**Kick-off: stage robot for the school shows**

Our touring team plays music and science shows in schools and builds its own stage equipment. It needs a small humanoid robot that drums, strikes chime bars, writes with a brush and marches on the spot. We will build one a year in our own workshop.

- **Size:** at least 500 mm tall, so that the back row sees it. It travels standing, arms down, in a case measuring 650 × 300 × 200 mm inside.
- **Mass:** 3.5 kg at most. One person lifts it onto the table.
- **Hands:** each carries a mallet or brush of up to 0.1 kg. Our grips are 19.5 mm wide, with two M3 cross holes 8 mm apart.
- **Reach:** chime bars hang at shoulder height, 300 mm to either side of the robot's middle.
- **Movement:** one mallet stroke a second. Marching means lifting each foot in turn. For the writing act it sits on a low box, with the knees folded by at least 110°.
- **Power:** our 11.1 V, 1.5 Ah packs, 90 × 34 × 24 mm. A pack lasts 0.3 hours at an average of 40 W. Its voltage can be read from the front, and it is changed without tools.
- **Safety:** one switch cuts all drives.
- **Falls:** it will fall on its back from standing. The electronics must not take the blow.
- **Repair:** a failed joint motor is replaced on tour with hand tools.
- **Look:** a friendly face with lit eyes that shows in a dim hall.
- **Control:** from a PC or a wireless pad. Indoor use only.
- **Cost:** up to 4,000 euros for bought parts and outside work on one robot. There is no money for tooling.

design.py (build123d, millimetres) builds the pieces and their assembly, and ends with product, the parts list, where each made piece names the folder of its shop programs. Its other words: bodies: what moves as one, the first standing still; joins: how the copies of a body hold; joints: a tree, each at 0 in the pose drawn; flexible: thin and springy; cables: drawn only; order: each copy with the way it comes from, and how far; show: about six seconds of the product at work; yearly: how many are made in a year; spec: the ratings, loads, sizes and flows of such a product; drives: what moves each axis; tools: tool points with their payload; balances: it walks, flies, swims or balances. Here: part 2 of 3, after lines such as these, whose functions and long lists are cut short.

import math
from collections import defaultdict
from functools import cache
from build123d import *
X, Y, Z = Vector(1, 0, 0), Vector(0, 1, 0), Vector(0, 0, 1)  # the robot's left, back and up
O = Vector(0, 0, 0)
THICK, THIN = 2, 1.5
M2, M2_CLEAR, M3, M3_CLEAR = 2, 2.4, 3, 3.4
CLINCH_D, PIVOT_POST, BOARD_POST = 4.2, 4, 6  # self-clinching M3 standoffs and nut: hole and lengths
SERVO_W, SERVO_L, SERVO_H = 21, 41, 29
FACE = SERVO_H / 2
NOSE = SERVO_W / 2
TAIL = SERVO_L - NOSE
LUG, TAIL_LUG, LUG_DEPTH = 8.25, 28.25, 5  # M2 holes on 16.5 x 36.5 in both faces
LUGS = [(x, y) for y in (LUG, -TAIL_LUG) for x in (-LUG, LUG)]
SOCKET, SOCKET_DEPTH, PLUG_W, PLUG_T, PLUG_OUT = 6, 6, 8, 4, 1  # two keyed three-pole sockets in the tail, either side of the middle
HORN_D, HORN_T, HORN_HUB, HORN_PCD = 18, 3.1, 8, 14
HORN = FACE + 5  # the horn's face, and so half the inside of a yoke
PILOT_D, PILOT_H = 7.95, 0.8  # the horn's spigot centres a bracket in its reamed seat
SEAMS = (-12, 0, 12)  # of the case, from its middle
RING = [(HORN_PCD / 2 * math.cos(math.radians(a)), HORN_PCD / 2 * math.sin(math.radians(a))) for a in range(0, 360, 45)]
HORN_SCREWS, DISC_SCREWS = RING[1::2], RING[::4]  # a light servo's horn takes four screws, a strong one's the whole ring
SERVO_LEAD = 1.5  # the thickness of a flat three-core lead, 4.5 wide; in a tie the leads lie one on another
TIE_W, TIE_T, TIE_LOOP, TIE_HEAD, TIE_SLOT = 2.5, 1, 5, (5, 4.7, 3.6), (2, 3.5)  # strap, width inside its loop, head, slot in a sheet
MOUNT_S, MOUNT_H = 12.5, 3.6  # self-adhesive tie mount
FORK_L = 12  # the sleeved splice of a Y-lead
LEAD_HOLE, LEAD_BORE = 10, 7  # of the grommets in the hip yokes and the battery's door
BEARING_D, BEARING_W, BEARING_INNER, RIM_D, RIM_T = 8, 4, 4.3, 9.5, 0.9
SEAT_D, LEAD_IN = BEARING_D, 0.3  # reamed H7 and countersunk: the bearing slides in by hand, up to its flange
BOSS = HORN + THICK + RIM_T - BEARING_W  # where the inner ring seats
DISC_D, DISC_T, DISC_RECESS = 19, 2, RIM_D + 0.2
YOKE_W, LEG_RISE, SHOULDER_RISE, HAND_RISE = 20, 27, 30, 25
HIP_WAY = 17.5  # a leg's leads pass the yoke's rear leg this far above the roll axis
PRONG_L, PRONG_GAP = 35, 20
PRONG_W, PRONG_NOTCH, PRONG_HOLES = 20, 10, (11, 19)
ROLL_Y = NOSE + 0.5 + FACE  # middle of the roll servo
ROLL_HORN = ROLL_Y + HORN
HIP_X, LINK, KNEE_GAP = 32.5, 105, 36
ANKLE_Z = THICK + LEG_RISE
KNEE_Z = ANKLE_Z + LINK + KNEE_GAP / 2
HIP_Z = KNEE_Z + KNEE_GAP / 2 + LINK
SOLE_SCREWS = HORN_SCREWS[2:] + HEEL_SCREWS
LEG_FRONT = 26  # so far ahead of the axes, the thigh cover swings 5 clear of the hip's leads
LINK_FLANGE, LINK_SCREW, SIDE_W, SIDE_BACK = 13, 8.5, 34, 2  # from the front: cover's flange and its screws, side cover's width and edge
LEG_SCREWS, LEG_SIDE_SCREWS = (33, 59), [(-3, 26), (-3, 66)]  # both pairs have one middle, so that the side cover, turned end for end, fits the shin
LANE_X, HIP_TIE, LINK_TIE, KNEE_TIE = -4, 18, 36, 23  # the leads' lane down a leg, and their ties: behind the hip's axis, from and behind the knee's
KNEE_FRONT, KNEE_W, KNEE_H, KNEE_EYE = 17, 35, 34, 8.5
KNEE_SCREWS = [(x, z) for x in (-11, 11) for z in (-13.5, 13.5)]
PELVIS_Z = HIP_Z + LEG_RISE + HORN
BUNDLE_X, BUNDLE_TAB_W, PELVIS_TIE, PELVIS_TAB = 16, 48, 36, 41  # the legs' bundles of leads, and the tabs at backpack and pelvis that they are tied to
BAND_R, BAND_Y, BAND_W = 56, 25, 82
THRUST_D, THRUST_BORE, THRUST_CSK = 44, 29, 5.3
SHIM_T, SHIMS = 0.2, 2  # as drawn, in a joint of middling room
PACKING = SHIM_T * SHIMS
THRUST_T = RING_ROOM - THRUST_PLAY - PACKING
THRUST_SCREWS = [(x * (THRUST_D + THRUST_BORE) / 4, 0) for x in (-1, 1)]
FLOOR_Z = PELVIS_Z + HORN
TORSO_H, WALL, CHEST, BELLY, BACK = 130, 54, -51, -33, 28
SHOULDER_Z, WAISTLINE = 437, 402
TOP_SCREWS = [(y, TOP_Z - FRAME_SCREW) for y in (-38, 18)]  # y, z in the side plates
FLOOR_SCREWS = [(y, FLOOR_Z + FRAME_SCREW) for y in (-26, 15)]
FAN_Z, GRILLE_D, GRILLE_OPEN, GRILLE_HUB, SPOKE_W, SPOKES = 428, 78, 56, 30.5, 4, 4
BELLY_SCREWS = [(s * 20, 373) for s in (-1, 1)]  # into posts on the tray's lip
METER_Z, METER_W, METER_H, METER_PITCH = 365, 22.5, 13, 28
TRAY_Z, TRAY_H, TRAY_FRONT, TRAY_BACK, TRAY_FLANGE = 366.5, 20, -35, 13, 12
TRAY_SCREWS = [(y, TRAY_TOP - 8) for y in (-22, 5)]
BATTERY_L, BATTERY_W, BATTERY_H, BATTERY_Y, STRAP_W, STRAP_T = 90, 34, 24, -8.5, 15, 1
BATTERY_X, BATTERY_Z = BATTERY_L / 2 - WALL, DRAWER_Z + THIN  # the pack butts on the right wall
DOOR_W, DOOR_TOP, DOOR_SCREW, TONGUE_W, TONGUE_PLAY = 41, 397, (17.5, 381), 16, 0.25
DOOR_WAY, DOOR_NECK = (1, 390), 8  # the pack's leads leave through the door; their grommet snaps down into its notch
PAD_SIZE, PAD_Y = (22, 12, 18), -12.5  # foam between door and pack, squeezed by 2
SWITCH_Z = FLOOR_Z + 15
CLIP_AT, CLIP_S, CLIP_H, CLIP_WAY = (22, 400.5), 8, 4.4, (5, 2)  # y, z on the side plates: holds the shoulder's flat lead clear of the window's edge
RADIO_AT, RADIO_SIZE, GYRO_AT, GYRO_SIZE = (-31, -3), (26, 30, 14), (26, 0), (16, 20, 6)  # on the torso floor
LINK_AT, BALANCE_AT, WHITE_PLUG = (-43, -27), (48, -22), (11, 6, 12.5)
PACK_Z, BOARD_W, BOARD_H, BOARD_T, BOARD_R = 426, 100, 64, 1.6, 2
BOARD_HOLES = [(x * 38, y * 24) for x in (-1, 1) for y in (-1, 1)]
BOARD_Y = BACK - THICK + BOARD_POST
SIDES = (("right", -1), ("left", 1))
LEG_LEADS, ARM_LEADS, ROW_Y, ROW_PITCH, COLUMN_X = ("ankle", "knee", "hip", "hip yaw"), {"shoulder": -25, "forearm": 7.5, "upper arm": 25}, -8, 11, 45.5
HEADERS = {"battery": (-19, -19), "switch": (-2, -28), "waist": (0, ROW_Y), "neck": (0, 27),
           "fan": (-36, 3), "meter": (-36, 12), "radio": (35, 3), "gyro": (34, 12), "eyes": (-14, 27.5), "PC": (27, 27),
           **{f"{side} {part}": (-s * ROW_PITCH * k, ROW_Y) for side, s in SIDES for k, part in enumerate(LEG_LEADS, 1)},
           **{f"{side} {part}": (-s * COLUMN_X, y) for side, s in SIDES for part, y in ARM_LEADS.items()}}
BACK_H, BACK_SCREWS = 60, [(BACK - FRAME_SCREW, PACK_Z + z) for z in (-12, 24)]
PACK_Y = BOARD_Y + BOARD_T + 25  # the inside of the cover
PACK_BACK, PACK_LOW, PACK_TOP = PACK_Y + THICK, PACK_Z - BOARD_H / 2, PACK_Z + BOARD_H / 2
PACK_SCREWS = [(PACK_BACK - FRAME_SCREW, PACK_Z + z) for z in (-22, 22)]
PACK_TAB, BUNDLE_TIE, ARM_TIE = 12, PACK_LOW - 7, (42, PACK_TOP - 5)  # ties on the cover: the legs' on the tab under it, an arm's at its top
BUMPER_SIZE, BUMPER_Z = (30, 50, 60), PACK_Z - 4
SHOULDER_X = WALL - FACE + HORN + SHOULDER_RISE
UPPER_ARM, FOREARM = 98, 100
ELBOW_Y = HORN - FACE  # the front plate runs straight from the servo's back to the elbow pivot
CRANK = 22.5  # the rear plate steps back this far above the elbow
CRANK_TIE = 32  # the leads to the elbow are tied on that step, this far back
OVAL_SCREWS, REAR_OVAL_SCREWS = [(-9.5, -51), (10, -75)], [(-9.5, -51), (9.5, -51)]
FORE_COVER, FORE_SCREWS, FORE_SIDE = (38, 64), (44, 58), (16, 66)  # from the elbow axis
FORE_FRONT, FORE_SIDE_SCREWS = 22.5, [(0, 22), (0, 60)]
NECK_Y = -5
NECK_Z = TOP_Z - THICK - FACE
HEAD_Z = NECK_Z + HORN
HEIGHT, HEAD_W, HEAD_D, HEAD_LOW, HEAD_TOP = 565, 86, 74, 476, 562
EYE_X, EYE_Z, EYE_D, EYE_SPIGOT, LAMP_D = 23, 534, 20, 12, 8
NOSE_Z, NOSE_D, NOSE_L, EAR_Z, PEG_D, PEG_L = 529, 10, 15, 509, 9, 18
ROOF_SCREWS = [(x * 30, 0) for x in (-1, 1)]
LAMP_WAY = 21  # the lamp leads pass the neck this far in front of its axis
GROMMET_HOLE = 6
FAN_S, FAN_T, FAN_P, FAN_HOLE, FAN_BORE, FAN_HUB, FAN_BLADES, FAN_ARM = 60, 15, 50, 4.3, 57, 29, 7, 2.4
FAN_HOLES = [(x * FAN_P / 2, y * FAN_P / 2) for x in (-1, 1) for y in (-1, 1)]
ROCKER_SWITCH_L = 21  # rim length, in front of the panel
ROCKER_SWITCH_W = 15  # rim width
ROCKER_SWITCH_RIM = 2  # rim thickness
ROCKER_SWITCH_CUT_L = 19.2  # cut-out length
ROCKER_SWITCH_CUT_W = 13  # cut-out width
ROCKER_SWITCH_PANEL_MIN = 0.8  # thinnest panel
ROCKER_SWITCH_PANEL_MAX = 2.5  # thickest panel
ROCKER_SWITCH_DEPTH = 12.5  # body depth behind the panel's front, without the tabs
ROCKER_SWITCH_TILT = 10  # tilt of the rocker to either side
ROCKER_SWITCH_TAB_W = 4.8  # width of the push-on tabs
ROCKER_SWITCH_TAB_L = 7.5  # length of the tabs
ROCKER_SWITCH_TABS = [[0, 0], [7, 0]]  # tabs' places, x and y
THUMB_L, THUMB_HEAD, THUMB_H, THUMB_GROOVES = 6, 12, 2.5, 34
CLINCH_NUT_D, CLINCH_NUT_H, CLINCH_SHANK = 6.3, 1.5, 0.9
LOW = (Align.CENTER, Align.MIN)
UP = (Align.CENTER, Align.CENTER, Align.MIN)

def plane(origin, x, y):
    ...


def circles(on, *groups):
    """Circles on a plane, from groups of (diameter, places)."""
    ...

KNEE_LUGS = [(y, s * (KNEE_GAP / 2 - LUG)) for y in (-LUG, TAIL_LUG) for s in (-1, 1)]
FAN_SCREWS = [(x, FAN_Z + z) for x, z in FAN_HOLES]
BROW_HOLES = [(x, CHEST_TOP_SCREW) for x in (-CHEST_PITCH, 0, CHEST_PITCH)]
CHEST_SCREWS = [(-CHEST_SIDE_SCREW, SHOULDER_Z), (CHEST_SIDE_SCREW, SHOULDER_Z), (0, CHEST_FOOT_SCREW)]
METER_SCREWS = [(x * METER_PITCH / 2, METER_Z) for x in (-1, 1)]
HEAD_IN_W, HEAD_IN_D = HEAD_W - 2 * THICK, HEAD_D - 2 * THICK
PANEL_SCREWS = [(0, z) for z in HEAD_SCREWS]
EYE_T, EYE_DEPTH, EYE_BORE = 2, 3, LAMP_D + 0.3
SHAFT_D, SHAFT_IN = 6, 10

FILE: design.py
def plug_section(on, grip=0):
    """Two corners are cut off, so that a plug goes in one way round only."""
    with BuildSketch(on) as section:
        Rectangle(PLUG_W + grip, PLUG_T + grip)
        chamfer(section.vertices().group_by(Axis.Y)[-1], 1)
    return section.sketch


def make_servo_plug():
    """z points out of the socket, from its mouth."""
    with BuildPart() as plug:
        extrude(plug_section(Plane.XY.offset(-SOCKET_DEPTH), 0.04), SOCKET_DEPTH + PLUG_OUT)
        chamfer(plug.edges().group_by(Axis.Z)[0], 0.3)
    return plug.part


@cache
def make_servo_case(boss):
    """Case round the motor, four spur stages, potentiometer and drive board; its back has a pivot boss or is flat. Drawn solid"""
    with BuildPart() as case:
        with BuildSketch(), Locations((0, NOSE - SERVO_L / 2)):
            RectangleRounded(SERVO_W, SERVO_L, 1.5)
        extrude(amount=FACE, both=True)
        chamfer(case.edges().group_by(Axis.Z)[0] + case.edges().group_by(Axis.Z)[-1], 0.5)
        with BuildSketch(*[Plane.XY.offset(z) for z in SEAMS]), Locations((0, NOSE - SERVO_L / 2)):
            Rectangle(SERVO_W + 1, SERVO_L + 1)
            RectangleRounded(SERVO_W - 0.6, SERVO_L - 0.6, 1.2, mode=Mode.SUBTRACT)
        extrude(amount=0.2, both=True, mode=Mode.SUBTRACT)  # the case's seams
        for z in (-SOCKET, SOCKET):
            extrude(plug_section(plane((0, -TAIL, z), X, Z)), -SOCKET_DEPTH, mode=Mode.SUBTRACT)
        with Locations((0, 0, FACE - SHAFT_IN)):
            Cylinder(SHAFT_D / 2 + 0.03, SHAFT_IN, align=UP, mode=Mode.SUBTRACT)
        for z in (-FACE, FACE - LUG_DEPTH):
            extrude(circles(Plane.XY.offset(z), (M2, LUGS)), LUG_DEPTH, mode=Mode.SUBTRACT)
        if boss:
            extrude(circles(Plane.XY.offset(-FACE), (7, [(0, 0)])), FACE - BOSS + 1)
            extrude(circles(Plane.XY.offset(-FACE), (BEARING_INNER, [(0, 0)])), FACE - BOSS)
            extrude(circles(Plane.XY.offset(-BOSS), (M3, [(0, 0)])), 7, mode=Mode.SUBTRACT)
    return case.part


@cache
def make_servo_horn():
    """The splined output shaft with its aluminium horn and sunk centre screw, drawn as one"""
    top = HORN + PILOT_H
    with BuildPart() as horn:
        with BuildSketch(Plane.XZ):
            Polygon((0, FACE - SHAFT_IN + 0.1), (SHAFT_D / 2, FACE - SHAFT_IN + 0.1), (SHAFT_D / 2, FACE + 0.1), (HORN_HUB / 2, FACE + 0.1), (HORN_HUB / 2, HORN - HORN_T),
                    (HORN_D / 2, HORN - HORN_T), (HORN_D / 2, HORN - 0.3), (HORN_D / 2 - 0.3, HORN), (PILOT_D / 2, HORN), (PILOT_D / 2, top - LEAD_IN), (PILOT_D / 2 - LEAD_IN, top),
                    (3.2, top), (3.2, HORN - 1.6), (2.8, HORN - 1.6), (2.2, HORN - 0.2), (0, HORN - 0.2), align=None)
        revolve(axis=Axis.Z)
        extrude(circles(Plane.XY.offset(HORN), (M2, RING)), -HORN_T, mode=Mode.SUBTRACT)
    return horn.part


@cache
def make_screw(d, length):
    """ISO 7045 pan head with a cross recess."""
    head, high = {2: (4, 1.6), 3: (5.6, 2.4)}[d]
    with BuildPart() as screw:
        with BuildSketch(Plane.XZ):
            Polygon((0, -length), (d / 2, -length), (d / 2, 0), (head / 2, 0), (head / 2, 0.45 * high), (0.3 * head, high), (0, high), align=None)
        revolve(axis=Axis.Z)
        with Locations((0, 0, high)):
            Box(d, d / 4, high, mode=Mode.SUBTRACT)
            Box(d / 4, d, high, mode=Mode.SUBTRACT)
    return screw.part


SUNK_HEAD, SUNK_L = 4.48, 8
WASHER_SCREWS = {"Pivot screw": (M3, 10, 4.2, 1), "Wrist screw": (M2, 12, 4.4, 0.8)}  # thread, length, washers' diameter and height; the pivot's shim bears on the inner ring alone


def make_washer_screw(d, length, across, high):
    """Pan head with its captive washers, drawn flat; they bear on z = 0."""
    screw = make_screw(d, length)
    with BuildPart() as part:
        with Locations((0, 0, high)):
            add(screw)
        Cylinder(across / 2, high, align=UP)
    return part.part


def make_sunk_screw():
    """ISO 10642 M2."""
    with BuildPart() as screw:
        with BuildSketch(Plane.XZ):
            Polygon((0, -SUNK_L), (M2 / 2, -SUNK_L), (M2 / 2, (M2 - SUNK_HEAD) / 2), (SUNK_HEAD / 2, 0), (0, 0), align=None)
        revolve(axis=Axis.Z)
        with BuildSketch():
            RegularPolygon(0.65, 6, major_radius=False)
        extrude(amount=-0.8, mode=Mode.SUBTRACT)
    return screw.part


def sleeve(outside, bore, length):
    with BuildPart() as part:
        Cylinder(outside / 2, length, align=UP)
        Hole(bore / 2)
    return part.part


def make_nut(d, flats, high, collar=0):
    """A hexagon nut; the collar holds a nylon insert."""
    with BuildPart() as nut:
        with BuildSketch():
            RegularPolygon(flats / 2, 6, major_radius=False)
        extrude(amount=high)
        if collar:
            extrude(circles(Plane.XY.offset(high), (flats - 0.3, [(0, 0)])), collar)
        Hole(d / 2)
    return nut.part


def make_clinch_nut():
    """The sheet lies under z = 0."""
    with BuildPart() as nut:
        Cylinder(CLINCH_NUT_D / 2, CLINCH_NUT_H, align=UP)
        extrude(circles(Plane.XY, (CLINCH_D, [(0, 0)])), -CLINCH_SHANK)
        Hole(M3 / 2)
    return nut.part


def make_thumb_screw():
    with BuildPart() as screw:
        Cylinder(THUMB_HEAD / 2, THUMB_H, align=UP)
        chamfer(screw.edges().filter_by(GeomType.CIRCLE), 0.3)
        with PolarLocations(THUMB_HEAD / 2, THUMB_GROOVES):
            Box(0.6, 0.6, THUMB_H, rotation=(0, 0, 45), align=UP, mode=Mode.SUBTRACT)  # straight knurl
        extrude(circles(Plane.XY, (M3, [(0, 0)])), -THUMB_L)
        chamfer(screw.edges().sort_by(Axis.Z)[0], 0.3)
    return screw.part


def make_lead_clip():
    """Self-adhesive; the flat lead runs along x and slips in edgewise, under the arm."""
    wide, thick = CLIP_WAY
    with BuildPart() as clip:
        Box(CLIP_S, 2 * wide, 1, align=UP)
        Box(CLIP_S / 2, wide + CLIP_H - thick, CLIP_H, align=UP)
        with BuildSketch(Plane.YZ), Locations((0, CLIP_H / 2)):
            RectangleRounded(wide, thick, 0.5)
            with Locations(((wide - thick) / 2, 0)):
                Rectangle(0.7 * thick, CLIP_H, align=LOW)
        extrude(amount=CLIP_S, both=True, mode=Mode.SUBTRACT)
    return clip.part


TIES = {leads: f"Cable tie, {word}" for leads, word in enumerate(("one lead", "two leads", "three leads", "four leads", "five leads"), 1)}


def make_tie(leads):
    """Closed round a sheet or a mount's bridge, whose far side is z = 0, and the leads that run along y on it; the tail is cut flush."""
    inside = THICK + leads * SERVO_LEAD
    with BuildPart() as tie:
        with BuildSketch(Plane.XZ), Locations((0, inside / 2)):
            RectangleRounded(TIE_LOOP + 2 * TIE_T, inside + 2 * TIE_T, 0.5 + TIE_T)
            RectangleRounded(TIE_LOOP, inside, 0.5, mode=Mode.SUBTRACT)
        extrude(amount=TIE_W / 2, both=True)
        with BuildSketch(Plane.XY.offset(inside)):
            RectangleRounded(*TIE_HEAD[:2], 1)
        extrude(amount=TIE_HEAD[2])
        with Locations((0, 0, inside + TIE_T)):
            Box(2 * TIE_T, TIE_W + 0.3, TIE_HEAD[2], align=UP, mode=Mode.SUBTRACT)  # the well of the pawl
    return tie.part


def make_tie_mount():
    """Self-adhesive; the leads run along y over its bridge, and the tie passes under it."""
    base = MOUNT_H - THICK - TIE_T
    with BuildPart() as mount:
        with BuildSketch():
            RectangleRounded(MOUNT_S, MOUNT_S, 1.5)
        extrude(amount=base)
        Box(TIE_LOOP - TIE_T, MOUNT_S / 2, MOUNT_H, align=UP)
        with Locations((0, 0, base)):
            Box(TIE_LOOP, TIE_W + 0.5, TIE_T, align=UP, mode=Mode.SUBTRACT)
    return mount.part


def make_lead_fork():
    """The trunk enters at -y, and the two branches leave at +y."""
    with BuildPart() as fork:
        Box(TIE_LOOP, FORK_L, 2 * SERVO_LEAD, align=UP)
        fillet(fork.edges().filter_by(Axis.Y), 0.5)
    return fork.part


POST_UNDERCUT = 0.75
BELLY_POST = (M2, 4, TRAY_FRONT - CHEST, 3, 5)  # thread, across flats, length, stud, depth of the tapped hole


def make_post(d, flats, length, stud, depth):
    """Male-female hexagon standoff."""
    with BuildPart() as post:
        Cylinder(0.59 * flats, length, align=UP)
        chamfer(post.edges().filter_by(GeomType.CIRCLE), 0.08 * flats)
        with BuildSketch():
            RegularPolygon(flats / 2, 6, major_radius=False, rotation=30)
        extrude(amount=length, mode=Mode.INTERSECT)
        extrude(circles(Plane.XY.offset(length), (d, [(0, 0)])), -depth, mode=Mode.SUBTRACT)
        extrude(circles(Plane.XY, (0.78 * d, [(0, 0)])), -POST_UNDERCUT)
        extrude(circles(Plane.XY.offset(-stud), (d, [(0, 0)])), stud - POST_UNDERCUT)
        chamfer(post.edges().group_by(Axis.Z)[0], 0.1 * d)
    return post.part


def make_bearing_outer():
    """Outer ring and shields; the flange is at the top."""
    with BuildPart() as ring:
        with BuildSketch(Plane.XZ):
            inner, shield, top = BEARING_INNER / 2 + 0.03, BEARING_D / 2 - 0.7, BEARING_W
            Polygon((inner, 0.2), (shield, 0.2), (shield, 0), (BEARING_D / 2 - 0.3, 0), (BEARING_D / 2, 0.3), (BEARING_D / 2, top - RIM_T), (RIM_D / 2, top - RIM_T), (RIM_D / 2, top),
                    (shield, top), (shield, top - 0.2), (inner, top - 0.2), align=None)
        revolve(axis=Axis.Z)
    return ring.part


def make_lamp():
    """8 mm LED: its flange is under z = 0."""
    with BuildPart() as lamp:
        Cylinder(LAMP_D / 2, 9, align=UP)
        fillet(lamp.edges().sort_by(Axis.Z)[-1], LAMP_D / 2 - 0.1)
        extrude(circles(Plane.XY, (LAMP_D + 1.5, [(0, 0)])), -2)
        with BuildSketch(Plane.XY.offset(-2)), GridLocations(2.54, 0, 2, 1):
            Rectangle(0.5, 0.5)
        extrude(amount=-4)
    return lamp.part


# hole, bore, flange and its thickness, sheet
GROMMETS = {"Grommet": (GROMMET_HOLE, 4, 9, 1.5, THICK), "Hip grommet": (LEAD_HOLE, LEAD_BORE, 13, 1.5, THICK), "Door grommet": (LEAD_HOLE, LEAD_BORE, 14, 2, THIN)}


def make_grommet(hole, bore, flange, lip, sheet):
    """The sheet lies under z = 0."""
    with BuildPart() as grommet:
        with Locations((0, 0, lip / 2), (0, 0, -sheet - lip / 2)):
            Cylinder(flange / 2, lip)
        fillet(grommet.edges(), 0.4 * lip)
        with Locations((0, 0, -sheet / 2)):
            Cylinder(hole / 2, sheet)
        Hole(bore / 2)
        fillet(grommet.edges().filter_by(GeomType.CIRCLE).filter_by(lambda e: abs(e.radius - bore / 2) < 0.01), 0.2 * lip)
    return grommet.part


def make_fan_frame():
    """The outlet, with the struts, is at z = 0."""
    with BuildPart() as frame:
        with BuildSketch():
            RectangleRounded(FAN_S, FAN_S, 4)
        extrude(amount=FAN_T)
        extrude(circles(Plane.XY, (FAN_BORE, [(0, 0)]), (FAN_HOLE, FAN_HOLES)), FAN_T, mode=Mode.SUBTRACT)
        with BuildSketch():
            Circle(FAN_HUB / 2)
            with PolarLocations(GRILLE_HUB / 2 - 1, SPOKES, 45):
                Rectangle(SPOKE_W - 1, FAN_BORE / 2, align=(Align.MAX, Align.MIN))
        extrude(amount=FAN_ARM)
        Cylinder(1.5, FAN_T - 3, align=UP)  # the rotor's spindle
    return frame.part


def make_fan_rotor():
    low, high = FAN_ARM + 0.4, FAN_T - 0.5
    tall, tip = high - low - 0.8, FAN_BORE / 2 - 0.8
    with BuildPart() as blade:
        for r, lean in ((FAN_HUB / 2 - 0.6, 48), (tip + 2, 28)):
            c, s = math.cos(math.radians(lean)), math.sin(math.radians(lean))
            half = tall / s / 2 * 0.94
            with BuildSketch(Plane((r, 0, (low + high) / 2), (0, c, s), (1, 0, 0))):
                with BuildLine():
                    ThreePointArc((-half, 0), (0, half * 0.14 + 0.9), (half, 0))
                    ThreePointArc((half, 0), (0, half * 0.14), (-half, 0))
                make_face()
        loft()
        with Locations((0, 0, low)):
            Cylinder(tip, high - low, align=UP, mode=Mode.INTERSECT)
    with BuildPart() as rotor:
        with Locations((0, 0, low)):
            Cylinder(FAN_HUB / 2, high - low, align=UP)
        with PolarLocations(0, FAN_BLADES):
            add(blade.part)
        Cylinder(1.53, FAN_T - 2.9, align=UP, mode=Mode.SUBTRACT)
    return rotor.part


METER_DEPTH = 8


def make_meter_digits():
    """The lit bars of the three seven-segment digits, on their lamp plate; only those of one reading are drawn"""
    bars = {"a": (0, 4, 0), "b": (2, 2, 90), "c": (2, -2, 90), "d": (0, -4, 0), "e": (-2, -2, 90), "f": (-2, 2, 90), "g": (0, 0, 0)}
    with BuildPart() as digits:
        with BuildSketch(Plane.XY.offset(THICK - 1)):
            for x, lit in ((-7, "bc"), (0, "abged"), (7, "afgcd")):
                for bar in lit:
                    with Locations((x + bars[bar][0], bars[bar][1])):
                        Rectangle(2.8, 1.1, rotation=bars[bar][2])
            with Locations((3.5, -4.2)):
                Rectangle(0.9, 0.9)
        extrude(amount=1)
        with Locations((0, 0, THICK - 1.25)):
            Box(METER_W - 2, METER_H - 2, 0.5)
    return digits.part


def make_meter():
    """Three-digit voltmeter: the display stands in the chest plate's window."""
    digits = make_meter_digits()
    with BuildPart() as meter:
        with BuildSketch():
            RectangleRounded(METER_PITCH + 5, METER_H + 1, 1)
        extrude(amount=-METER_DEPTH)
        Box(METER_W, METER_H, THICK, align=UP)
        add(digits, mode=Mode.SUBTRACT)
        extrude(circles(Plane.XY, (M2, [(x, 0) for x, _ in METER_SCREWS])), -LUG_DEPTH, mode=Mode.SUBTRACT)
    return meter.part


def make_battery():
    with BuildPart() as pack:
        Box(BATTERY_L, BATTERY_W, BATTERY_H, align=UP)
        fillet(pack.edges().filter_by(Axis.X), 2)
    return pack.part


def module(size):
    """A small cased unit, or a block."""
    with BuildPart() as case:
        Box(*size, align=UP)
        fillet(case.edges().filter_by(Axis.Z), 1.5)
    return case.part


def make_white_plug():
    """Four poles and two guide ribs; the wires leave toward +x."""
    length, width, height = WHITE_PLUG
    with BuildPart() as plug:
        Box(length, width - 1, height, align=UP)
        with Locations((0, 0, height / 2)):
            with Locations((length / 2 - 0.5, 0, 0)):
                Box(1, width, height)
            with Locations(*[(0, -0.5, z * height / 4) for z in (-1, 1)]):
                Box(length, width - 1, 1)
    return plug.part


def make_strap():
    """Hook-and-loop, round the battery and the drawer's floor."""
    with BuildPart() as strap:
        with BuildSketch(Plane.YZ):
            with Locations((0, -THIN - STRAP_T)):
                RectangleRounded(BATTERY_W + 2 * STRAP_T, BATTERY_H + THIN + 2 * STRAP_T, 1.5, align=LOW)
            with Locations((0, -THIN)):
                RectangleRounded(BATTERY_W, BATTERY_H + THIN, 0.5, align=LOW, mode=Mode.SUBTRACT)
        extrude(amount=STRAP_W / 2, both=True)
    return strap.part


def make_rocker_switch_housing():
    with BuildPart() as housing:
        with Locations((0, 0, ROCKER_SWITCH_RIM / 2)):
            Box(ROCKER_SWITCH_L, ROCKER_SWITCH_W, ROCKER_SWITCH_RIM)
        fillet(housing.edges().filter_by(Axis.Z), 1)
        chamfer(housing.faces().sort_by(Axis.Z)[-1].edges(), 0.5)
        with Locations((0, 0, -ROCKER_SWITCH_DEPTH / 2)):
            Box(ROCKER_SWITCH_CUT_L - 0.3, ROCKER_SWITCH_CUT_W - 0.3, ROCKER_SWITCH_DEPTH)
        with BuildSketch(Plane.XZ):  # snap wedges at both ends; their slopes take every panel thickness
            end = ROCKER_SWITCH_CUT_L / 2 - 0.2
            Polygon((end, -ROCKER_SWITCH_PANEL_MIN), (end + 0.75, -ROCKER_SWITCH_PANEL_MAX - 0.4), (end, -ROCKER_SWITCH_DEPTH * 0.65), align=None)
            mirror(about=Plane.YZ)
        extrude(amount=ROCKER_SWITCH_CUT_W * 0.22, both=True)
        with Locations((0, 0, -2.5 - ROCKER_SWITCH_L / 10)):  # well for the rocker
            Box(ROCKER_SWITCH_CUT_L - 2.3, ROCKER_SWITCH_CUT_W - 1.7, ROCKER_SWITCH_L, align=(Align.CENTER, Align.CENTER, Align.MIN), mode=Mode.SUBTRACT)
        with Locations(Location((0, 0, ROCKER_SWITCH_RIM / 2), (90, 0, 0))):
            Cylinder(0.65, ROCKER_SWITCH_CUT_W - 0.8, mode=Mode.SUBTRACT)  # the rocker's pivots snap in here
        with Locations(*[(x, y, -ROCKER_SWITCH_DEPTH - ROCKER_SWITCH_TAB_L / 2) for x, y in ROCKER_SWITCH_TABS]):
            Box(0.8, ROCKER_SWITCH_TAB_W, ROCKER_SWITCH_TAB_L)
        with Locations(*[Location((x, y, -ROCKER_SWITCH_DEPTH - ROCKER_SWITCH_TAB_L * 0.6), (0, 90, 0)) for x, y in ROCKER_SWITCH_TABS]):
            Cylinder(ROCKER_SWITCH_TAB_W / 7, 2, mode=Mode.SUBTRACT)
    return housing.part


def make_rocker_switch_rocker():
    r, slope = ROCKER_SWITCH_CUT_L / 2 - 1.3, math.tan(math.radians(ROCKER_SWITCH_TILT))
    top = ROCKER_SWITCH_RIM / 2 + 0.3  # height of the V's bottom above the pivot
    with BuildPart() as level:
        with BuildSketch(Plane.XZ):
            Circle(r)
            Polygon((0, top), (r, top + r * slope), (r, -2), (-r, -2), (-r, top + r * slope), align=None, mode=Mode.INTERSECT)
        extrude(amount=ROCKER_SWITCH_CUT_W / 2 - 1, both=True)
        with Locations(Location((0, 0, 0), (90, 0, 0))):
            Cylinder(0.6, ROCKER_SWITCH_CUT_W - 0.9)
        with BuildSketch(Plane(Location((0.55 * r, 0, top + 0.55 * r * slope), (0, -ROCKER_SWITCH_TILT, 0)))):
            Rectangle(r * 0.4, 0.6)  # I: on
        extrude(amount=-0.2, mode=Mode.SUBTRACT)
        with BuildSketch(Plane(Location((-0.55 * r, 0, top + 0.55 * r * slope), (0, ROCKER_SWITCH_TILT, 0)))):
            Circle(r * 0.2)  # O: off
            Circle(r * 0.2 - 0.5, mode=Mode.SUBTRACT)
        extrude(amount=-0.2, mode=Mode.SUBTRACT)
    with BuildPart() as rocker:  # drawn off, its O end pressed
        with Locations(Location((0, 0, ROCKER_SWITCH_RIM / 2), (0, -ROCKER_SWITCH_TILT, 0))):
            add(level.part)
    return rocker.part


# ======================================================================== putting it together
PLACES, BODIES = defaultdict(list), defaultdict(list, pelvis=[])
JOINS, JOINTS, DRIVES, SERVOS, TOOLS, TIED = [], [], [], {}, [], {}
# Screws that shake have a dry nylon patch or a spring washer; those in a servo's resin case go two diameters deep.
METAL, SHORT, CASE = "Screw M2x5, nylon patch", "Black screw M2x4, nylon patch", "Screw M2x6, nylon patch"
SPEED = 350  # degrees a second, unloaded
# piece name: peak torque in N m, grams, pivot boss
KINDS = {"Strong pivot servo": (2.5, 55, True), "Strong flat servo": (2.5, 55, False), "Light pivot servo": (1.3, 45, True), "Light flat servo": (1.3, 45, False)}


def at(origin, z=Z, y=None):
    """The place whose own z and y point these ways."""
    if y is None:
        y = Y if abs(z.Z) > 0.5 else Z
    return Plane(Vector(origin), x_dir=y.cross(z), z_dir=z).location


def point(place, x, y, z=0):
    return (place * Pos(x, y, z)).position


def way(place):
    return point(place, 0, 0, 1) - place.position


def fit(piece, place, body):
    """One more copy of a piece on a body; gives its name."""
    PLACES[piece].append(place)
    BODIES[body].append(f"{piece}-{len(PLACES[piece])}")
    return BODIES[body][-1]


def put(copies, side=None, travel=30):
    """A step of the order: the copies come from that side."""
    step = {"put": [copies] if isinstance(copies, str) else list(copies)}
    return step if side is None else {**step, "from": [round(v, 6) for v in side], "travel": travel}


def group(name, steps, side=None, travel=60):
    """Steps that are done aside, and the step that brings in what they built."""
    return [{"group": name, "steps": steps}, put("@" + name, side, travel)]


def hung(name, steps, off, side, travel):
    """A group that comes into a yoke or over a servo from the side, and then moves along the axis onto the horn's spigot; off is the way back."""
    return [{"group": name, "steps": steps}, {"put": ["@" + name], "path": [[round(v, 6) for v in move] for move in (off * (PILOT_H + 0.1), side * travel)]}]


def screws(place, spots, height, body, piece=METAL, travel=12):
    """Screws along a place's z, their heads bearing at that height."""
    return put([fit(piece, place * Pos(x, y, height), body) for x, y in spots], way(place), travel)


def shims(piece, place, body):
    """The shims under a thrust ring, one on another."""
    return put([fit(piece, place * Pos(0, 0, k * SHIM_T), body) for k in range(SHIMS)], Z, 10)


def servo(name, kind, place, case_body, horn_body, on, axis, limits):
    """A servo with the hinge that it drives; on is the body nearer the pelvis."""
    pair = [fit(kind + " case", place, case_body), fit(kind + " horn", place, horn_body)]
    JOINTS.append({"name": name, "type": "hinge", "on": on, "moves": horn_body if on == case_body else case_body, "at": list(place.position), "axis": list(axis), "range": list(limits)})
    DRIVES.append({"joint": name, "by": pair, "rated": KINDS[kind][0] / 2, "peak": KINDS[kind][0], "speed": SPEED})
    SERVOS[name] = place, case_body
    return pair


def sockets(name):
    """The places of a servo's two sockets: the one nearer its horn, then the one nearer its back."""
    return [SERVOS[name][0] * plane((0, -TAIL, z), X, Z).location for z in (SOCKET, -SOCKET)]


def plugs(name, used=(0, 1)):
    """The plugs of the lead that comes to a servo and of the one that goes on, if one does."""
    copies = [fit("Servo plug", sockets(name)[k], SERVOS[name][1]) for k in used]
    JOINS.extend([copy, next(d["by"][0] for d in DRIVES if d["joint"] == name), "press"] for copy in copies)  # pushed in by hand and held by its friction lock
    return put(copies, way(sockets(name)[0]), SOCKET_DEPTH + 1)


def tie(name, place, leads, anchor, body, sheet=THICK, head_behind=False):
    """A cable tie round the anchor and the leads that run along the place's y on its face; they are tied with their slack set, once they are threaded."""
    far = Pos(0, 0, leads * SERVO_LEAD) * Rot(0, 180, 0) if head_behind else Pos(0, 0, -sheet)
    copy = fit(TIES[leads], place * far, body)
    JOINS.append([copy, anchor, "tie"])
    TIED[name] = place * Pos(0, 0, leads * SERVO_LEAD / 2), body
    return {"put": [copy], "in_place": "tied"}


def mounted_tie(name, place, leads, anchor, body, fork=False):
    """A tie on a mount that sticks to the anchor; it holds leads, or the fork of a Y-lead."""
    mount, top = fit("Tie mount", place, body), place * Pos(0, 0, MOUNT_H)
    JOINS.append([mount, anchor, "glue"])  # by its own adhesive pad
    steps = [put(mount, way(place), 5)] + ([put(fit("Lead fork", top, body), way(place), 5)] if fork else [])
    steps.append(tie(name, top, leads, mount, body))
    if fork:
        JOINS.append([*steps[-1]["put"], *steps[-2]["put"], "tie"])
    return steps


def other_face(place):
    """A servo's place seen from its back."""
    return place * Rot(0, 180, 0)


def idler(place, post_body, body, disc=False):
    """Bearing, pivot screw and disc on the idle side of a hinge; z of the place points out through the bracket."""
    seat, out = place * Pos(0, 0, BOSS), way(place)
    rings = [fit("Bearing outer ring", seat, body), fit("Bearing inner ring", seat, post_body)]
    steps = [put(rings, out, 10), screws(seat, [(0, 0)], BEARING_W, post_body, "Pivot screw")]
    if disc:
        steps += [put(fit("Pivot disc", place * Pos(0, 0, HORN + THICK), body), out, 10), screws(place, DISC_SCREWS, HORN + THICK + DISC_T, body, SHORT)]
    return steps


def crossed_joint(name, centre, tail, horn, size, upper, lower, roll, pitch):
    """Two servos with crossed axes in a pair of holders, between the bodies upper and lower. roll, pitch: axis and range."""
    place, first = at(centre, -tail, Y), tail.Z < 0
    roll_at, pitch_at = at(centre + Y * ROLL_Y, Y, -tail), at(centre, horn, -tail)
    roll_pair = servo(name + " roll", size + " flat servo", roll_at, name, upper if first else lower, upper if first else name, *roll)
    pitch_pair = servo(name + " pitch", size + " pivot servo", pitch_at, name, lower if first else upper, name if first else upper, *pitch)
    front, post = fit("Front holder", place, name), fit("Pivot post", at(centre - Y * (BOSS - PIVOT_POST), -Y), name)
    JOINS.append([post, front, "press"])  # clinched: the sheet flows into the groove under its head
    cheeks = [at(centre, s, -tail) for s in (X, -X)]
    rows = lambda ahead: [screws(cheek, LUGS[(ahead + k + first) % 2::2], FACE + THIN, name, CASE) for k, cheek in enumerate(cheeks)]
    steps = [put(fit("Rear holder", place, name)), put(roll_pair, -Y, 50), screws(roll_at, LUGS, FACE + THIN, name, CASE), put(pitch_pair, -Y), *rows(0),
             *group(name + " front", [put(front), put(post, Y, 10)], -Y, 20), *rows(1)]
    if size == "Light":
        steps += [plugs(name + " roll", [0]), plugs(name + " pitch")]
    else:  # a Y-lead's fork is tied over the pitch servo's spare socket; the leg's three leads are tied on top of the hip
        steps += [plugs(name + " roll", [1]), plugs(name + " pitch", [0]), *mounted_tie(name + " fork", at(centre + tail * TAIL - horn * SOCKET, tail), 2, pitch_pair[0], name, fork=True)]
        steps += mounted_tie(name, at(centre + Y * HIP_TIE + Z * NOSE, Z, -Y), 3, roll_pair[0], name) if first else []
    return steps, roll_at, pitch_at


def link_plates(piece, origin, along, body):
    """The two side plates of a link, by the side that they lie on."""
    return {s: fit(piece, at(origin + X * (s * (HORN + THICK / 2) - along.Z * THICK / 2), X * along.Z, along), body) for s in (-1, 1)}


def link_covers(front, side, ahead, spots, side_screws, origin, along, body, turned=False):
    """The white front channel, screwed metal to metal between the plates, and the side covers on screws of their own; turned: end for end."""
    start, up = (origin + along * sum(spots), -along) if turned else (origin, along)
    steps = [put(fit(front, Pos(origin), body), -Y)]
    for s in (-1, 1):
        face = at(origin, X * s, Z)
        steps += [screws(face, [(s * (LINK_SCREW - ahead), along.Z * z) for z in spots], HORN + THICK, body),
                  put(fit(side, at(start + X * (s * (HORN + THICK + THIN / 2) - up.Z * THIN / 2), X * up.Z, up), body), X * s, 10),
                  screws(face, [(s * y, along.Z * z) for y, z in side_screws], HORN + THICK + THIN, body, SHORT)]
    return steps

def leg(side, s):
    """One leg, built aside from the knee outward, and hung in its hip yoke."""
    yoke_body, hip, thigh, knee, shin, ankle, foot = (f"{side} {n}" for n in ("hip yoke", "hip", "thigh", "knee", "shin", "ankle", "foot"))
    hip_at, knee_at, ankle_at = (Vector(s * HIP_X, 0, z) for z in (HIP_Z, KNEE_Z, ANKLE_Z))
    hip_steps, hip_roll, hip_pitch = crossed_joint(hip, hip_at, -Z, -X, "Strong", yoke_body, thigh, (-Y * s, (-21, 31)), (-X, (-71, 82)))

    upper, lower = (at(knee_at + Z * (k * KNEE_GAP / 2), -X, -Y) for k in (1, -1))
    cap = at(knee_at - Y * KNEE_FRONT, -Y)
    upper_pair = servo(f"{side} upper knee", "Strong pivot servo", upper, knee, thigh, thigh, X, (0, 65))
    lower_pair = servo(f"{side} lower knee", "Strong pivot servo", lower, knee, shin, knee, X, (0, 65))
    fork = mounted_tie(knee + " fork", at(lower.position + Y * KNEE_TIE + Z * NOSE), 2, lower_pair[0], knee, fork=True)
    knee_steps = [put(fit("Knee frame", Pos(knee_at), knee)), put(fit("Knee plate", cap, knee), -Y), screws(other_face(cap), KNEE_SCREWS, THIN, knee, SHORT),
                  put(upper_pair, Z), *group(f"{side} lower knee", [put(lower_pair), *fork], -Z, 40),
                  *[screws(at(knee_at, X * k, Z), [(k * y, z) for y, z in KNEE_LUGS], FACE + THIN, knee, CASE) for k in (-1, 1)],
                  plugs(f"{side} upper knee", [0]), plugs(f"{side} lower knee", [1])]
    ankle_steps, ankle_roll, ankle_pitch = crossed_joint(ankle, ankle_at, Z, -X, "Strong", shin, foot, (Y * s, (-25, 25)), (-X, (-61, 61)))

    steps = knee_steps
    for body, pivots, along, unit, unit_steps, front in ((thigh, (upper, hip_pitch), Z, hip, hip_steps, "Thigh cover"), (shin, (lower, ankle_pitch), -Z, ankle, ankle_steps, "Shin cover")):
        plates = link_plates("Leg plate", pivots[0].position, along, body)
        steps += [put(plates[-1], -X), screws(pivots[0], RING, HORN + THICK, body), *group(unit, unit_steps, X), screws(pivots[1], RING, HORN + THICK, body), put(plates[1], X)]
        steps += idler(other_face(pivots[0]), knee, body) + idler(other_face(pivots[1]), unit, body)
        covers = link_covers(front, "Leg side cover", LEG_FRONT, LEG_SCREWS, LEG_SIDE_SCREWS, pivots[0].position, along, body, turned=body == shin)
        inside = at(pivots[0].position + X * LANE_X + Y * (THICK - LEG_FRONT) + along * LINK_TIE, Y, -Z)
        steps += covers + mounted_tie(body, inside, 2 if body == thigh else 1, *covers[0]["put"], body)

    floor = Vector(s * HIP_X, 0, 0)
    sole, foot_yoke = fit("Sole", at(floor + Z * (THICK if s < 0 else 0), Z * s, Y), foot), fit("Ankle yoke", at(ankle_at, -Z, Y), foot)
    # The sole's screws end level with its underside; a tip that stands proud is filed flush.
    steps += hung(foot, [put(sole), put(foot_yoke, Z), screws(Pos(floor), SOLE_SCREWS, 2 * THICK, foot, SHORT)], Y, -Z, 40)
    steps += [screws(ankle_roll, RING, HORN + THICK, foot), *idler(at(ankle_at, -Y), ankle, foot, disc=True)]

    hip_yoke, grommet = fit("Hip yoke", Pos(hip_at), yoke_body), fit("Hip grommet", at(hip_at + Y * (ROLL_HORN + THICK) + Z * HIP_WAY, Y), yoke_body)
    JOINS.append([grommet, hip_yoke, "snap"])
    hanger = [put(hip_yoke), put(grommet, Y, 10), shims("Hip thrust shim", Pos(hip_at + Z * LEG_RISE), yoke_body),
              put(fit("Hip thrust ring", Pos(hip_at + Z * (LEG_RISE + PACKING)), yoke_body), Z, 10)]
    return [*group(yoke_body, hanger, -Z, 30), screws(SERVOS[f"{side} hip yaw"][0], RING, HORN + THICK, yoke_body), *hung(f"{side} leg", steps, -Y, -Z, 40),
            screws(hip_roll, RING, HORN + THICK, yoke_body), *idler(at(hip_at, -Y), hip, yoke_body, disc=True)]


def arm(side, s):
    """One arm, built aside from the elbow outward, and hung in its shoulder yoke."""
    shoulder, upper, elbow, fore, hand = (f"{side} {n}" for n in ("shoulder", "upper arm", "elbow", "forearm", "hand"))
    out, top = X * s, Vector(s * SHOULDER_X, 0, SHOULDER_Z)
    elbow_at = top + Y * ELBOW_Y - Z * UPPER_ARM
    roll, wrist = at(top, Y, Z), at(elbow_at - Z * FOREARM, out, -Z)
    roll_pair = servo(f"{shoulder} roll", "Light pivot servo", roll, upper, shoulder, shoulder, -Y * s, (-8, 150))
    steps, elbow_roll, elbow_pitch = crossed_joint(elbow, elbow_at, -Z, out, "Light", upper, fore, (-Y * s, (-90, 90)), (-X, (-60, 115)))

    plates = link_plates("Forearm plate", elbow_at, -Z, fore)
    spacers = lambda place: [fit("Wrist spacer", place * Pos(x, y, FACE), fore) for x, y in LUGS[2:]]
    steps += [put(plates[s], out), screws(elbow_pitch, HORN_SCREWS, HORN + THICK, fore), put(spacers(wrist), -out, 10),
              put(servo(f"{side} wrist", "Light pivot servo", wrist, fore, hand, fore, -X, (-90, 90)), -out), screws(wrist, LUGS[2:], HORN + THICK, fore, "Wrist screw", 15),
              plugs(f"{side} wrist", [0]), put(spacers(other_face(wrist)), -out, 10), put(plates[-s], -out), screws(other_face(wrist), LUGS[2:], HORN + THICK, fore, "Wrist screw", 15),
              *idler(other_face(elbow_pitch), elbow, fore), *link_covers("Forearm cover", "Forearm side cover", FORE_FRONT, FORE_SCREWS, FORE_SIDE_SCREWS, elbow_at, -Z, fore)]

    palm = Pos(wrist.position - Z * HAND_RISE)
    hand_yoke, fork = fit("Hand yoke", at(wrist.position, -Z, out), hand), fit("Prong fork", palm, hand)
    TOOLS.append({"on": fork, "at": list(point(palm, s * (PRONG_GAP + THICK) / 2, (PRONG_W + PRONG_NOTCH) / 4, 2 - PRONG_L)), "payload_kg": 0.1})
    steps += hung(hand, [put(fork), put(hand_yoke, Z), screws(palm, HORN_SCREWS, THICK, hand, SHORT)], out, -Z, 30)
    steps += [screws(wrist, HORN_SCREWS, HORN + THICK, hand), *idler(other_face(wrist), fore, hand)]

    front = other_face(roll)
    front_plate, rear_plate = fit("Front arm plate", front * Pos(0, 0, FACE), upper), fit("Rear arm plate", roll * Pos(0, 0, FACE), upper)
    steps += [put(rear_plate, Y, 50), screws(elbow_roll, HORN_SCREWS, HORN + THICK, upper), put(roll_pair, -Y), screws(roll, LUGS[2:], FACE + THICK, upper, CASE),
              plugs(f"{shoulder} roll"), put(front_plate, -Y), screws(front, LUGS[2:], FACE + THICK, upper, CASE), *idler(at(elbow_at, -Y), elbow, upper, disc=True)]
    for piece, place, spots in (("Front oval cover", front, OVAL_SCREWS), ("Rear oval cover", roll, REAR_OVAL_SCREWS)):
        steps += [put(fit(piece, place * Pos(0, 0, FACE + THICK), upper), way(place), 10), screws(place, spots, FACE + THICK + THIN, upper)]
    steps += mounted_tie(upper, at(top + Y * CRANK_TIE + Z * (CRANK + THICK - UPPER_ARM)), 2, rear_plate, upper)

    green = fit("Shoulder yoke", at(top, -out, Y), shoulder)
    return [put(green, out), screws(SERVOS[f"{shoulder} pitch"][0], RING, HORN + THICK, shoulder), *hung(f"{side} arm", steps, -Y, out, 50),
            screws(roll, HORN_SCREWS, HORN + THICK, shoulder), *idler(at(top, -Y, out), upper, shoulder, disc=True)]


# The leads that cross the waist on each side
BUNDLES = {side: [f"{side} {part}" for part in LEG_LEADS] + ["waist"] * (s < 0) for side, s in SIDES}


def pelvis():
    """Three servos and the band between two plates."""
    low = fit("Pelvis plate", Pos(0, 0, PELVIS_Z - FACE - THIN), "pelvis")
    places = [at((0, 0, PELVIS_Z), Z, -Y)] + [at((s * HIP_X, 0, PELVIS_Z), -Z, -Y) for _, s in SIDES]
    pairs = [servo("waist", "Strong flat servo", places[0], "pelvis", "torso", "pelvis", Z, (-60, 60))]
    pairs += [servo(f"{side} hip yaw", "Strong flat servo", place, "pelvis", f"{side} hip yoke", "pelvis", Z * s, (-45, 45)) for (side, s), place in zip(SIDES, places[1:])]
    top, bed = Pos(0, 0, PELVIS_Z + FACE), Pos(0, 0, PELVIS_Z + FACE + THIN)
    ring = bed * Pos(0, 0, PACKING)
    high = fit("Pelvis plate", top, "pelvis")
    lid = [put(high), shims("Thrust shim", bed, "pelvis"), put(fit("Thrust ring", ring, "pelvis"), Z, 10),
           screws(ring, THRUST_SCREWS, THRUST_T - (THRUST_CSK - SUNK_HEAD) / 2, "pelvis", "Sunk screw M2x8, nylon patch"), screws(other_face(top), THRUST_SCREWS, 0, "pelvis", "Nut M2")]
    steps = [put(low), *[put(pair, Z) for pair in pairs], put(fit("Waist band", Pos(0, BAND_Y, PELVIS_Z), "pelvis"), Z, 10), *group("pelvis top", lid, Z, 15)]
    for place in places:
        steps += [screws(place, LUGS, FACE + THIN, "pelvis", CASE), screws(other_face(place), LUGS[::3], FACE + THIN, "pelvis", CASE)]
    for side, s in SIDES:
        spot = Vector(s * BUNDLE_X, PELVIS_TIE, PELVIS_Z)
        steps += [plugs(f"{side} hip yaw", [0]), tie(f"{side} upper pelvis", at(spot + Z * FACE, -Z, -Y), len(BUNDLES[side]), high, "pelvis", THIN),
                  tie(f"{side} lower pelvis", at(spot - Z * FACE), 3, low, "pelvis", THIN)]
    return steps + [plugs("waist", [1])]


def torso():
    """The frame on the waist horn, then backpack, chest and battery."""
    here, body = Location(), "torso"
    walls = lambda spots: [screws(at(O, X * s, Z), [(s * y, z) for y, z in spots], WALL + THICK, body) for _, s in SIDES]
    floor = fit("Torso floor", here, body)
    steps = [put(floor, Z), screws(SERVOS["waist"][0], RING, HORN + THICK, body)]

    panel = at((0, BACK, SWITCH_Z), Y)
    hinge = Pos(0, 0, ROCKER_SWITCH_RIM / 2)
    switch = [fit("Main switch housing", panel, body), fit("Main switch rocker", panel * hinge * Rot(0, 2 * ROCKER_SWITCH_TILT, 0) * hinge.inverse(), "rocker")]  # switched on
    JOINS.append([switch[0], floor, "snap"])
    JOINTS.append({"name": "main switch", "type": "hinge", "on": body, "moves": "rocker", "at": list((panel * hinge).position), "axis": list(Z), "range": [-2 * ROCKER_SWITCH_TILT, 0], "holds_by": switch})
    steps.append(put(switch, Y))
    # Receiver and gyro stick on foam tape, and the plug for the PC lies loose on its lead
    for piece, spot, join in (("Radio receiver", RADIO_AT, "glue"), ("Gyro", GYRO_AT, "glue"), ("PC link plug", LINK_AT, "rests")):
        JOINS.append([copy := fit(piece, Pos(*spot, FLOOR_Z + THICK), body), floor, join])
        steps.append(put(copy, Z))

    for side, s in SIDES:
        place = at((s * (WALL - FACE), 0, SHOULDER_Z), X * s, Z)
        pair = servo(f"{side} shoulder pitch", "Strong flat servo", place, body, f"{side} shoulder", body, -X, (-91, 151))
        wall, clip = fit(f"{side.title()} torso side", here, body), fit("Lead clip", at((s * (WALL + THICK), *CLIP_AT), X * s), body)
        JOINS.append([clip, wall, "glue"])  # by its own adhesive pad
        nuts = [fit("Door nut", at((WALL, *DOOR_SCREW), -X), body)] if s > 0 else []
        JOINS.extend([nut, wall, "press"] for nut in nuts)  # clinched
        steps += group(f"{side} side", [put(wall), *[put(nut, -X, 10) for nut in nuts], put(clip, X * s, 10), put(pair, -X * s), screws(place, LUGS, FACE + THICK, body, CASE), plugs(f"{side} shoulder pitch", [1])], X * s)
    tray = fit("Battery tray", here, body)
    steps += [*walls(FLOOR_SCREWS), put(tray, -Y, 60), *walls(TRAY_SCREWS), screws(at((0, TRAY_FRONT, 0), -Y), BELLY_SCREWS, 0, body, "Belly post")]

    neck = at((0, NECK_Y, NECK_Z), Z, -Y)
    steps += group("top", [put(fit("Torso top", here, body)), put(servo("neck", "Light flat servo", neck, body, "head", body, Z, (-60, 60)), -Z), screws(neck, LUGS, FACE + THICK, body, CASE), plugs("neck", [0])], Z, 40)
    steps += walls(TOP_SCREWS)

    pack = at((0, 0, PACK_Z), Y)
    back = fit("Back plate", here, body)
    posts = [fit("Board post", pack * Pos(x, y, BACK - THICK), body) for x, y in BOARD_HOLES]
    JOINS.extend([post, back, "press"] for post in posts)  # clinched
    steps += group("back", [put(back), put(posts, -Y, 10)], Y, 50) + walls(BACK_SCREWS)
    cover = fit("Backpack cover", here, body)
    steps += [put(fit("Controller board", pack * Pos(0, 0, BOARD_Y), body), Y, 40), screws(pack, BOARD_HOLES, BOARD_Y + BOARD_T, body, "Screw M3x6, nylon patch"), put(cover, Y), *walls(PACK_SCREWS)]
    for side, s in SIDES:
        bumper = fit("Backpack pad", at((s * (WALL + THICK - BUMPER_SIZE[0] / 2), PACK_BACK, BUMPER_Z), Y), body)
        JOINS.append([bumper, cover, "glue"])  # self-adhesive
        steps += [put(bumper, Y, 10), tie(f"{side} backpack", at((s * BUNDLE_X, PACK_Y, BUNDLE_TIE), -Y, -Z), len(BUNDLES[side]), cover, body, head_behind=True),
                  tie(f"{side} shoulder", at((s * ARM_TIE[0], PACK_Y, ARM_TIE[1]), -Y, Z), 1, cover, body, head_behind=True)]

    chest, fan, meter = at((0, CHEST, 0), -Y), at((0, CHEST, FAN_Z), Y), at((0, CHEST, METER_Z), -Y)
    blower = [fit("Fan frame", fan, body), fit("Fan rotor", fan, "fan")]
    JOINTS.append({"name": "fan", "type": "hinge", "on": body, "moves": "fan", "at": list(fan.position), "axis": list(Y)})
    DRIVES.append({"joint": "fan", "by": blower, "rated": 0.002, "peak": 0.004, "speed": 4200 * 6})
    steps += group("chest", [put(fit("Chest plate", chest, body)), put(fit("Grille", chest * Pos(0, 0, THICK), body), -Y, 10), put(blower, Y, 10),
                             screws(chest, FAN_SCREWS, 2 * THICK, body, "Screw M3x25", 30), screws(fan, FAN_HOLES, FAN_T, body, "Lock nut M3"),
                             put([fit("Voltmeter", meter, body), fit("Voltmeter digits", meter, body)], Y, 10), screws(chest, METER_SCREWS, THICK, body, CASE)], -Y, 40)
    steps += [screws(chest, CHEST_SCREWS + BELLY_SCREWS, THICK, body), screws(chest, BROW_HOLES[1:2], 2 * THICK, body, CASE)]

    # To change the pack: pull its plug from under the backpack, undo the thumb screw and draw the drawer out. Leads and plug lie outside the door, and never pass the hatch.
    seat, door = Pos(BATTERY_X, BATTERY_Y, BATTERY_Z), WALL + THICK
    drawer, pad = fit("Battery drawer", here, body), fit("Battery pad", Pos(door - PAD_SIZE[0] / 2, PAD_Y, BATTERY_Z + (BATTERY_H - PAD_SIZE[2]) / 2), body)
    battery, strap, balance = fit("Battery", seat, body), fit("Battery strap", seat, body), fit("Balance plug", Pos(*BALANCE_AT, BATTERY_Z) * Rot(0, 0, 180), body)
    JOINS.extend([[pad, drawer, "glue"], [strap, battery, "tie"], [strap, drawer, "tie"], [balance, drawer, "rests"]])  # the pad is self-adhesive and the strap closes by hook and loop
    JOINS.append([grommet := fit("Door grommet", at((door + THIN, *DOOR_WAY), X), body), drawer, "snap"])
    loaded = [put(drawer), put(pad, -X, 10), put([battery, balance], Z), put(grommet, Z, 20), {"put": [strap], "in_place": "wound"}]
    return steps + [*group("battery", loaded, X, 2 * door + 10), screws(at(O, X), [DOOR_SCREW], door + THIN, body, "Thumb screw M3x6, nylon patch")]


def head():
    """Milky panels round a floor frame and a roof frame."""
    body, axis = "head", Vector(0, NECK_Y, 0)
    floor, grommet = fit("Head frame", Pos(0, NECK_Y, HEAD_Z), body), fit("Grommet", Pos(0, NECK_Y - LAMP_WAY, HEAD_Z + THICK), body)
    JOINS.append([grommet, floor, "snap"])
    steps = [*group("head floor", [put(floor), put(grommet, Z, 10)], Z, 20), screws(SERVOS["neck"][0], HORN_SCREWS, HORN + THICK, body)]
    rear = at(axis + Y * HEAD_IN_D / 2, Y)
    roof = Pos(0, NECK_Y, HEAD_TOP - THICK)
    steps += [put(fit("Head back", rear, body), Y), screws(rear, PANEL_SCREWS[:1], THICK, body),
              *group("roof", [put(fit("Head frame", at(roof.position, -Z, Y), body)), put(fit("Head roof", roof, body), Z), screws(roof, ROOF_SCREWS, THICK, body)], Z, 30),
              screws(rear, PANEL_SCREWS[1:], THICK, body)]
    for side, s in SIDES:
        wall = at(axis + X * s * HEAD_IN_W / 2, X * s)
        panel = fit("Head side", at(axis + X * (s * (HEAD_IN_W + THICK) - THICK) / 2, X), body)
        steps += group(f"{side} ear", [put(panel), put(fit("Ear", wall * Pos(0, EAR_Z, THICK), body), X * s), screws(other_face(wall), [(0, EAR_Z)], 0, body, "Screw M3x8")], X * s, 30)
        steps.append(screws(wall, PANEL_SCREWS, THICK, body))
    front = at(axis - Y * HEAD_IN_D / 2, -Y)
    face = fit("Face plate", front * Pos(0, 0, THICK), body)
    rings = [fit("Eye ring", front * Pos(s * EYE_X, EYE_Z, 2 * THICK), body) for _, s in SIDES]
    lamps = [fit("Eye lamp", front * Pos(s * EYE_X, EYE_Z, 2 * THICK - EYE_DEPTH), body) for _, s in SIDES]
    JOINS.extend([[ring, face, "glue"] for ring in rings] + [[lamp, ring, "glue"] for lamp, ring in zip(lamps, rings)])
    steps += [put(fit("Head front", front, body), -Y),
              *group("face", [put(face), put(rings, -Y, 10), put(lamps, Y, 15), put(fit("Nose", front * Pos(0, NOSE_Z, 2 * THICK), body), -Y), screws(other_face(front), [(0, NOSE_Z)], -THICK, body, "Screw M3x8")], -Y, 30)]
    return steps + [screws(front, PANEL_SCREWS, 2 * THICK, body, CASE)]


ORDER = pelvis() + leg(*SIDES[0]) + leg(*SIDES[1]) + torso() + arm(*SIDES[0]) + arm(*SIDES[1]) + head()

# ======================================================================== leads
# Between two ties a lead lies loose: a stop there only says where it hangs
# Length from tie to tie, and what the joints' whole range takes of it: waist 95 and 82, hip yaw and roll 106 and 90, hip pitch 147 and 140,
# both knees 153 and 139, ankle 85 and 68, shoulder 199 and 182, elbow roll 144 and 117.
# As an arm swings forward and up, the lead to its forearm winds under the shoulder yoke; its bight hangs behind the arm.
POWER_WIRE, THIN_LEAD = 2.4, 1.2  # 1.5 and 0.14 mm2; the cores to the receiver or the gyro are drawn as one
GREY, RED, BLACK, YELLOW = (f"{colour} rubber" for colour in ("#4a4448", "#c0281e", "black", "#d8c83c"))
BOARD_TOP = BOARD_Y + BOARD_T
OVER = PACK_Y - 4  # the leads run down over the plugs here
TURN_Z = TAIL + PLUG_OUT + 3.5 * SERVO_LEAD  # a lead that leaves a plug has turned flat this far from the axis, inside the swing of the covers
DUCT_Y = -NOSE - 2  # a leg's leads pass hip and knee in the duct between the servos and the front of the holder or frame
CABLES = []


def headed(stops):
    """Stops of (body, point) or (body, point, direction), all with a direction; where none is given the lead runs on smoothly."""
    points = [Vector(stop[1]) for stop in stops]
    onward = lambda i: (points[i] - points[i - 1]).normalized() + (points[i + 1] - points[i]).normalized()
    return [(body, points[i], Vector(given[0] if given else onward(i)).normalized()) for i, (body, _, *given) in enumerate(stops)]


def lead(d, finish, *stops):
    through = [[body, [round(v, 2) for v in spot], [round(v, 3) for v in heading]] for body, spot, heading in headed(stops)]
    CABLES.append({"d": d, "finish": finish, "through": through})


def via(body, origin, *offsets, s=1):
    """Stops on one body, measured from an origin, as x, y, z and, if it is given, the direction; s turns them to the right side."""
    turned = lambda x, y, z: Vector(s * x, y, z)
    return [(body, Vector(origin) + turned(x, y, z), *[turned(*heading) for heading in given]) for x, y, z, *given in offsets]


def held(name):
    """The stops at both edges of a tie, in the middle of its leads."""
    place, body = TIED[name]
    return [(body, point(place, 0, y), point(place, 0, 1) - place.position) for y in (-TIE_W / 2, TIE_W / 2)]


def layer(stops, k, leads):
    """The k-th of the flat leads that follow these stops one on another; where they run down, the first lies in front."""
    return [(body, spot + heading.cross(X).normalized() * ((leads - 1) / 2 - k) * SERVO_LEAD, heading) for body, spot, heading in headed(stops)]


def fork(name, branch=0):
    """The stop at a Y-lead's fork: its trunk's, or that of the branch nearer the mount (-1) or further from it (1)."""
    place, body = TIED[name + " fork"]
    return body, point(place, 0, FORK_L / 2 if branch else -FORK_L / 2, branch * SERVO_LEAD / 2), Y


def end(name, k, leaving):
    """The stop at the back of a servo's plug."""
    place = sockets(name)[k]
    return SERVOS[name][1], point(place, 0, 0, PLUG_OUT), way(place) * (1 if leaving else -1)


def link(start, to, *stops):
    lead(SERVO_LEAD, GREY, end(*start, True), *stops, end(*to, False))


def header(name, heading, across=0, pin=0, over=OVER, turn=8):
    """The stops that rise from an upright connector of the board and turn to run along it."""
    foot = Vector(pin - HEADERS[name][0], BOARD_TOP, PACK_Z + HEADERS[name][1])
    top = foot + Y * (over - BOARD_TOP)
    return [("torso", foot, Y), ("torso", top - Y * turn, Y), ("torso", top + heading * turn + X * across, heading + X * across / turn)]


def arriving(stops):
    return [(body, spot, -heading) for body, spot, heading in stops[::-1]]


def under_plate(x):
    """The stops from the backpack into the torso, under the back plate."""
    return [("torso", (x, OVER, TRAY_Z + 31), -Z), ("torso", (x, OVER - 9, TRAY_Z + 22), -Y), ("torso", (x, BACK, TRAY_Z + 22), -Y)]
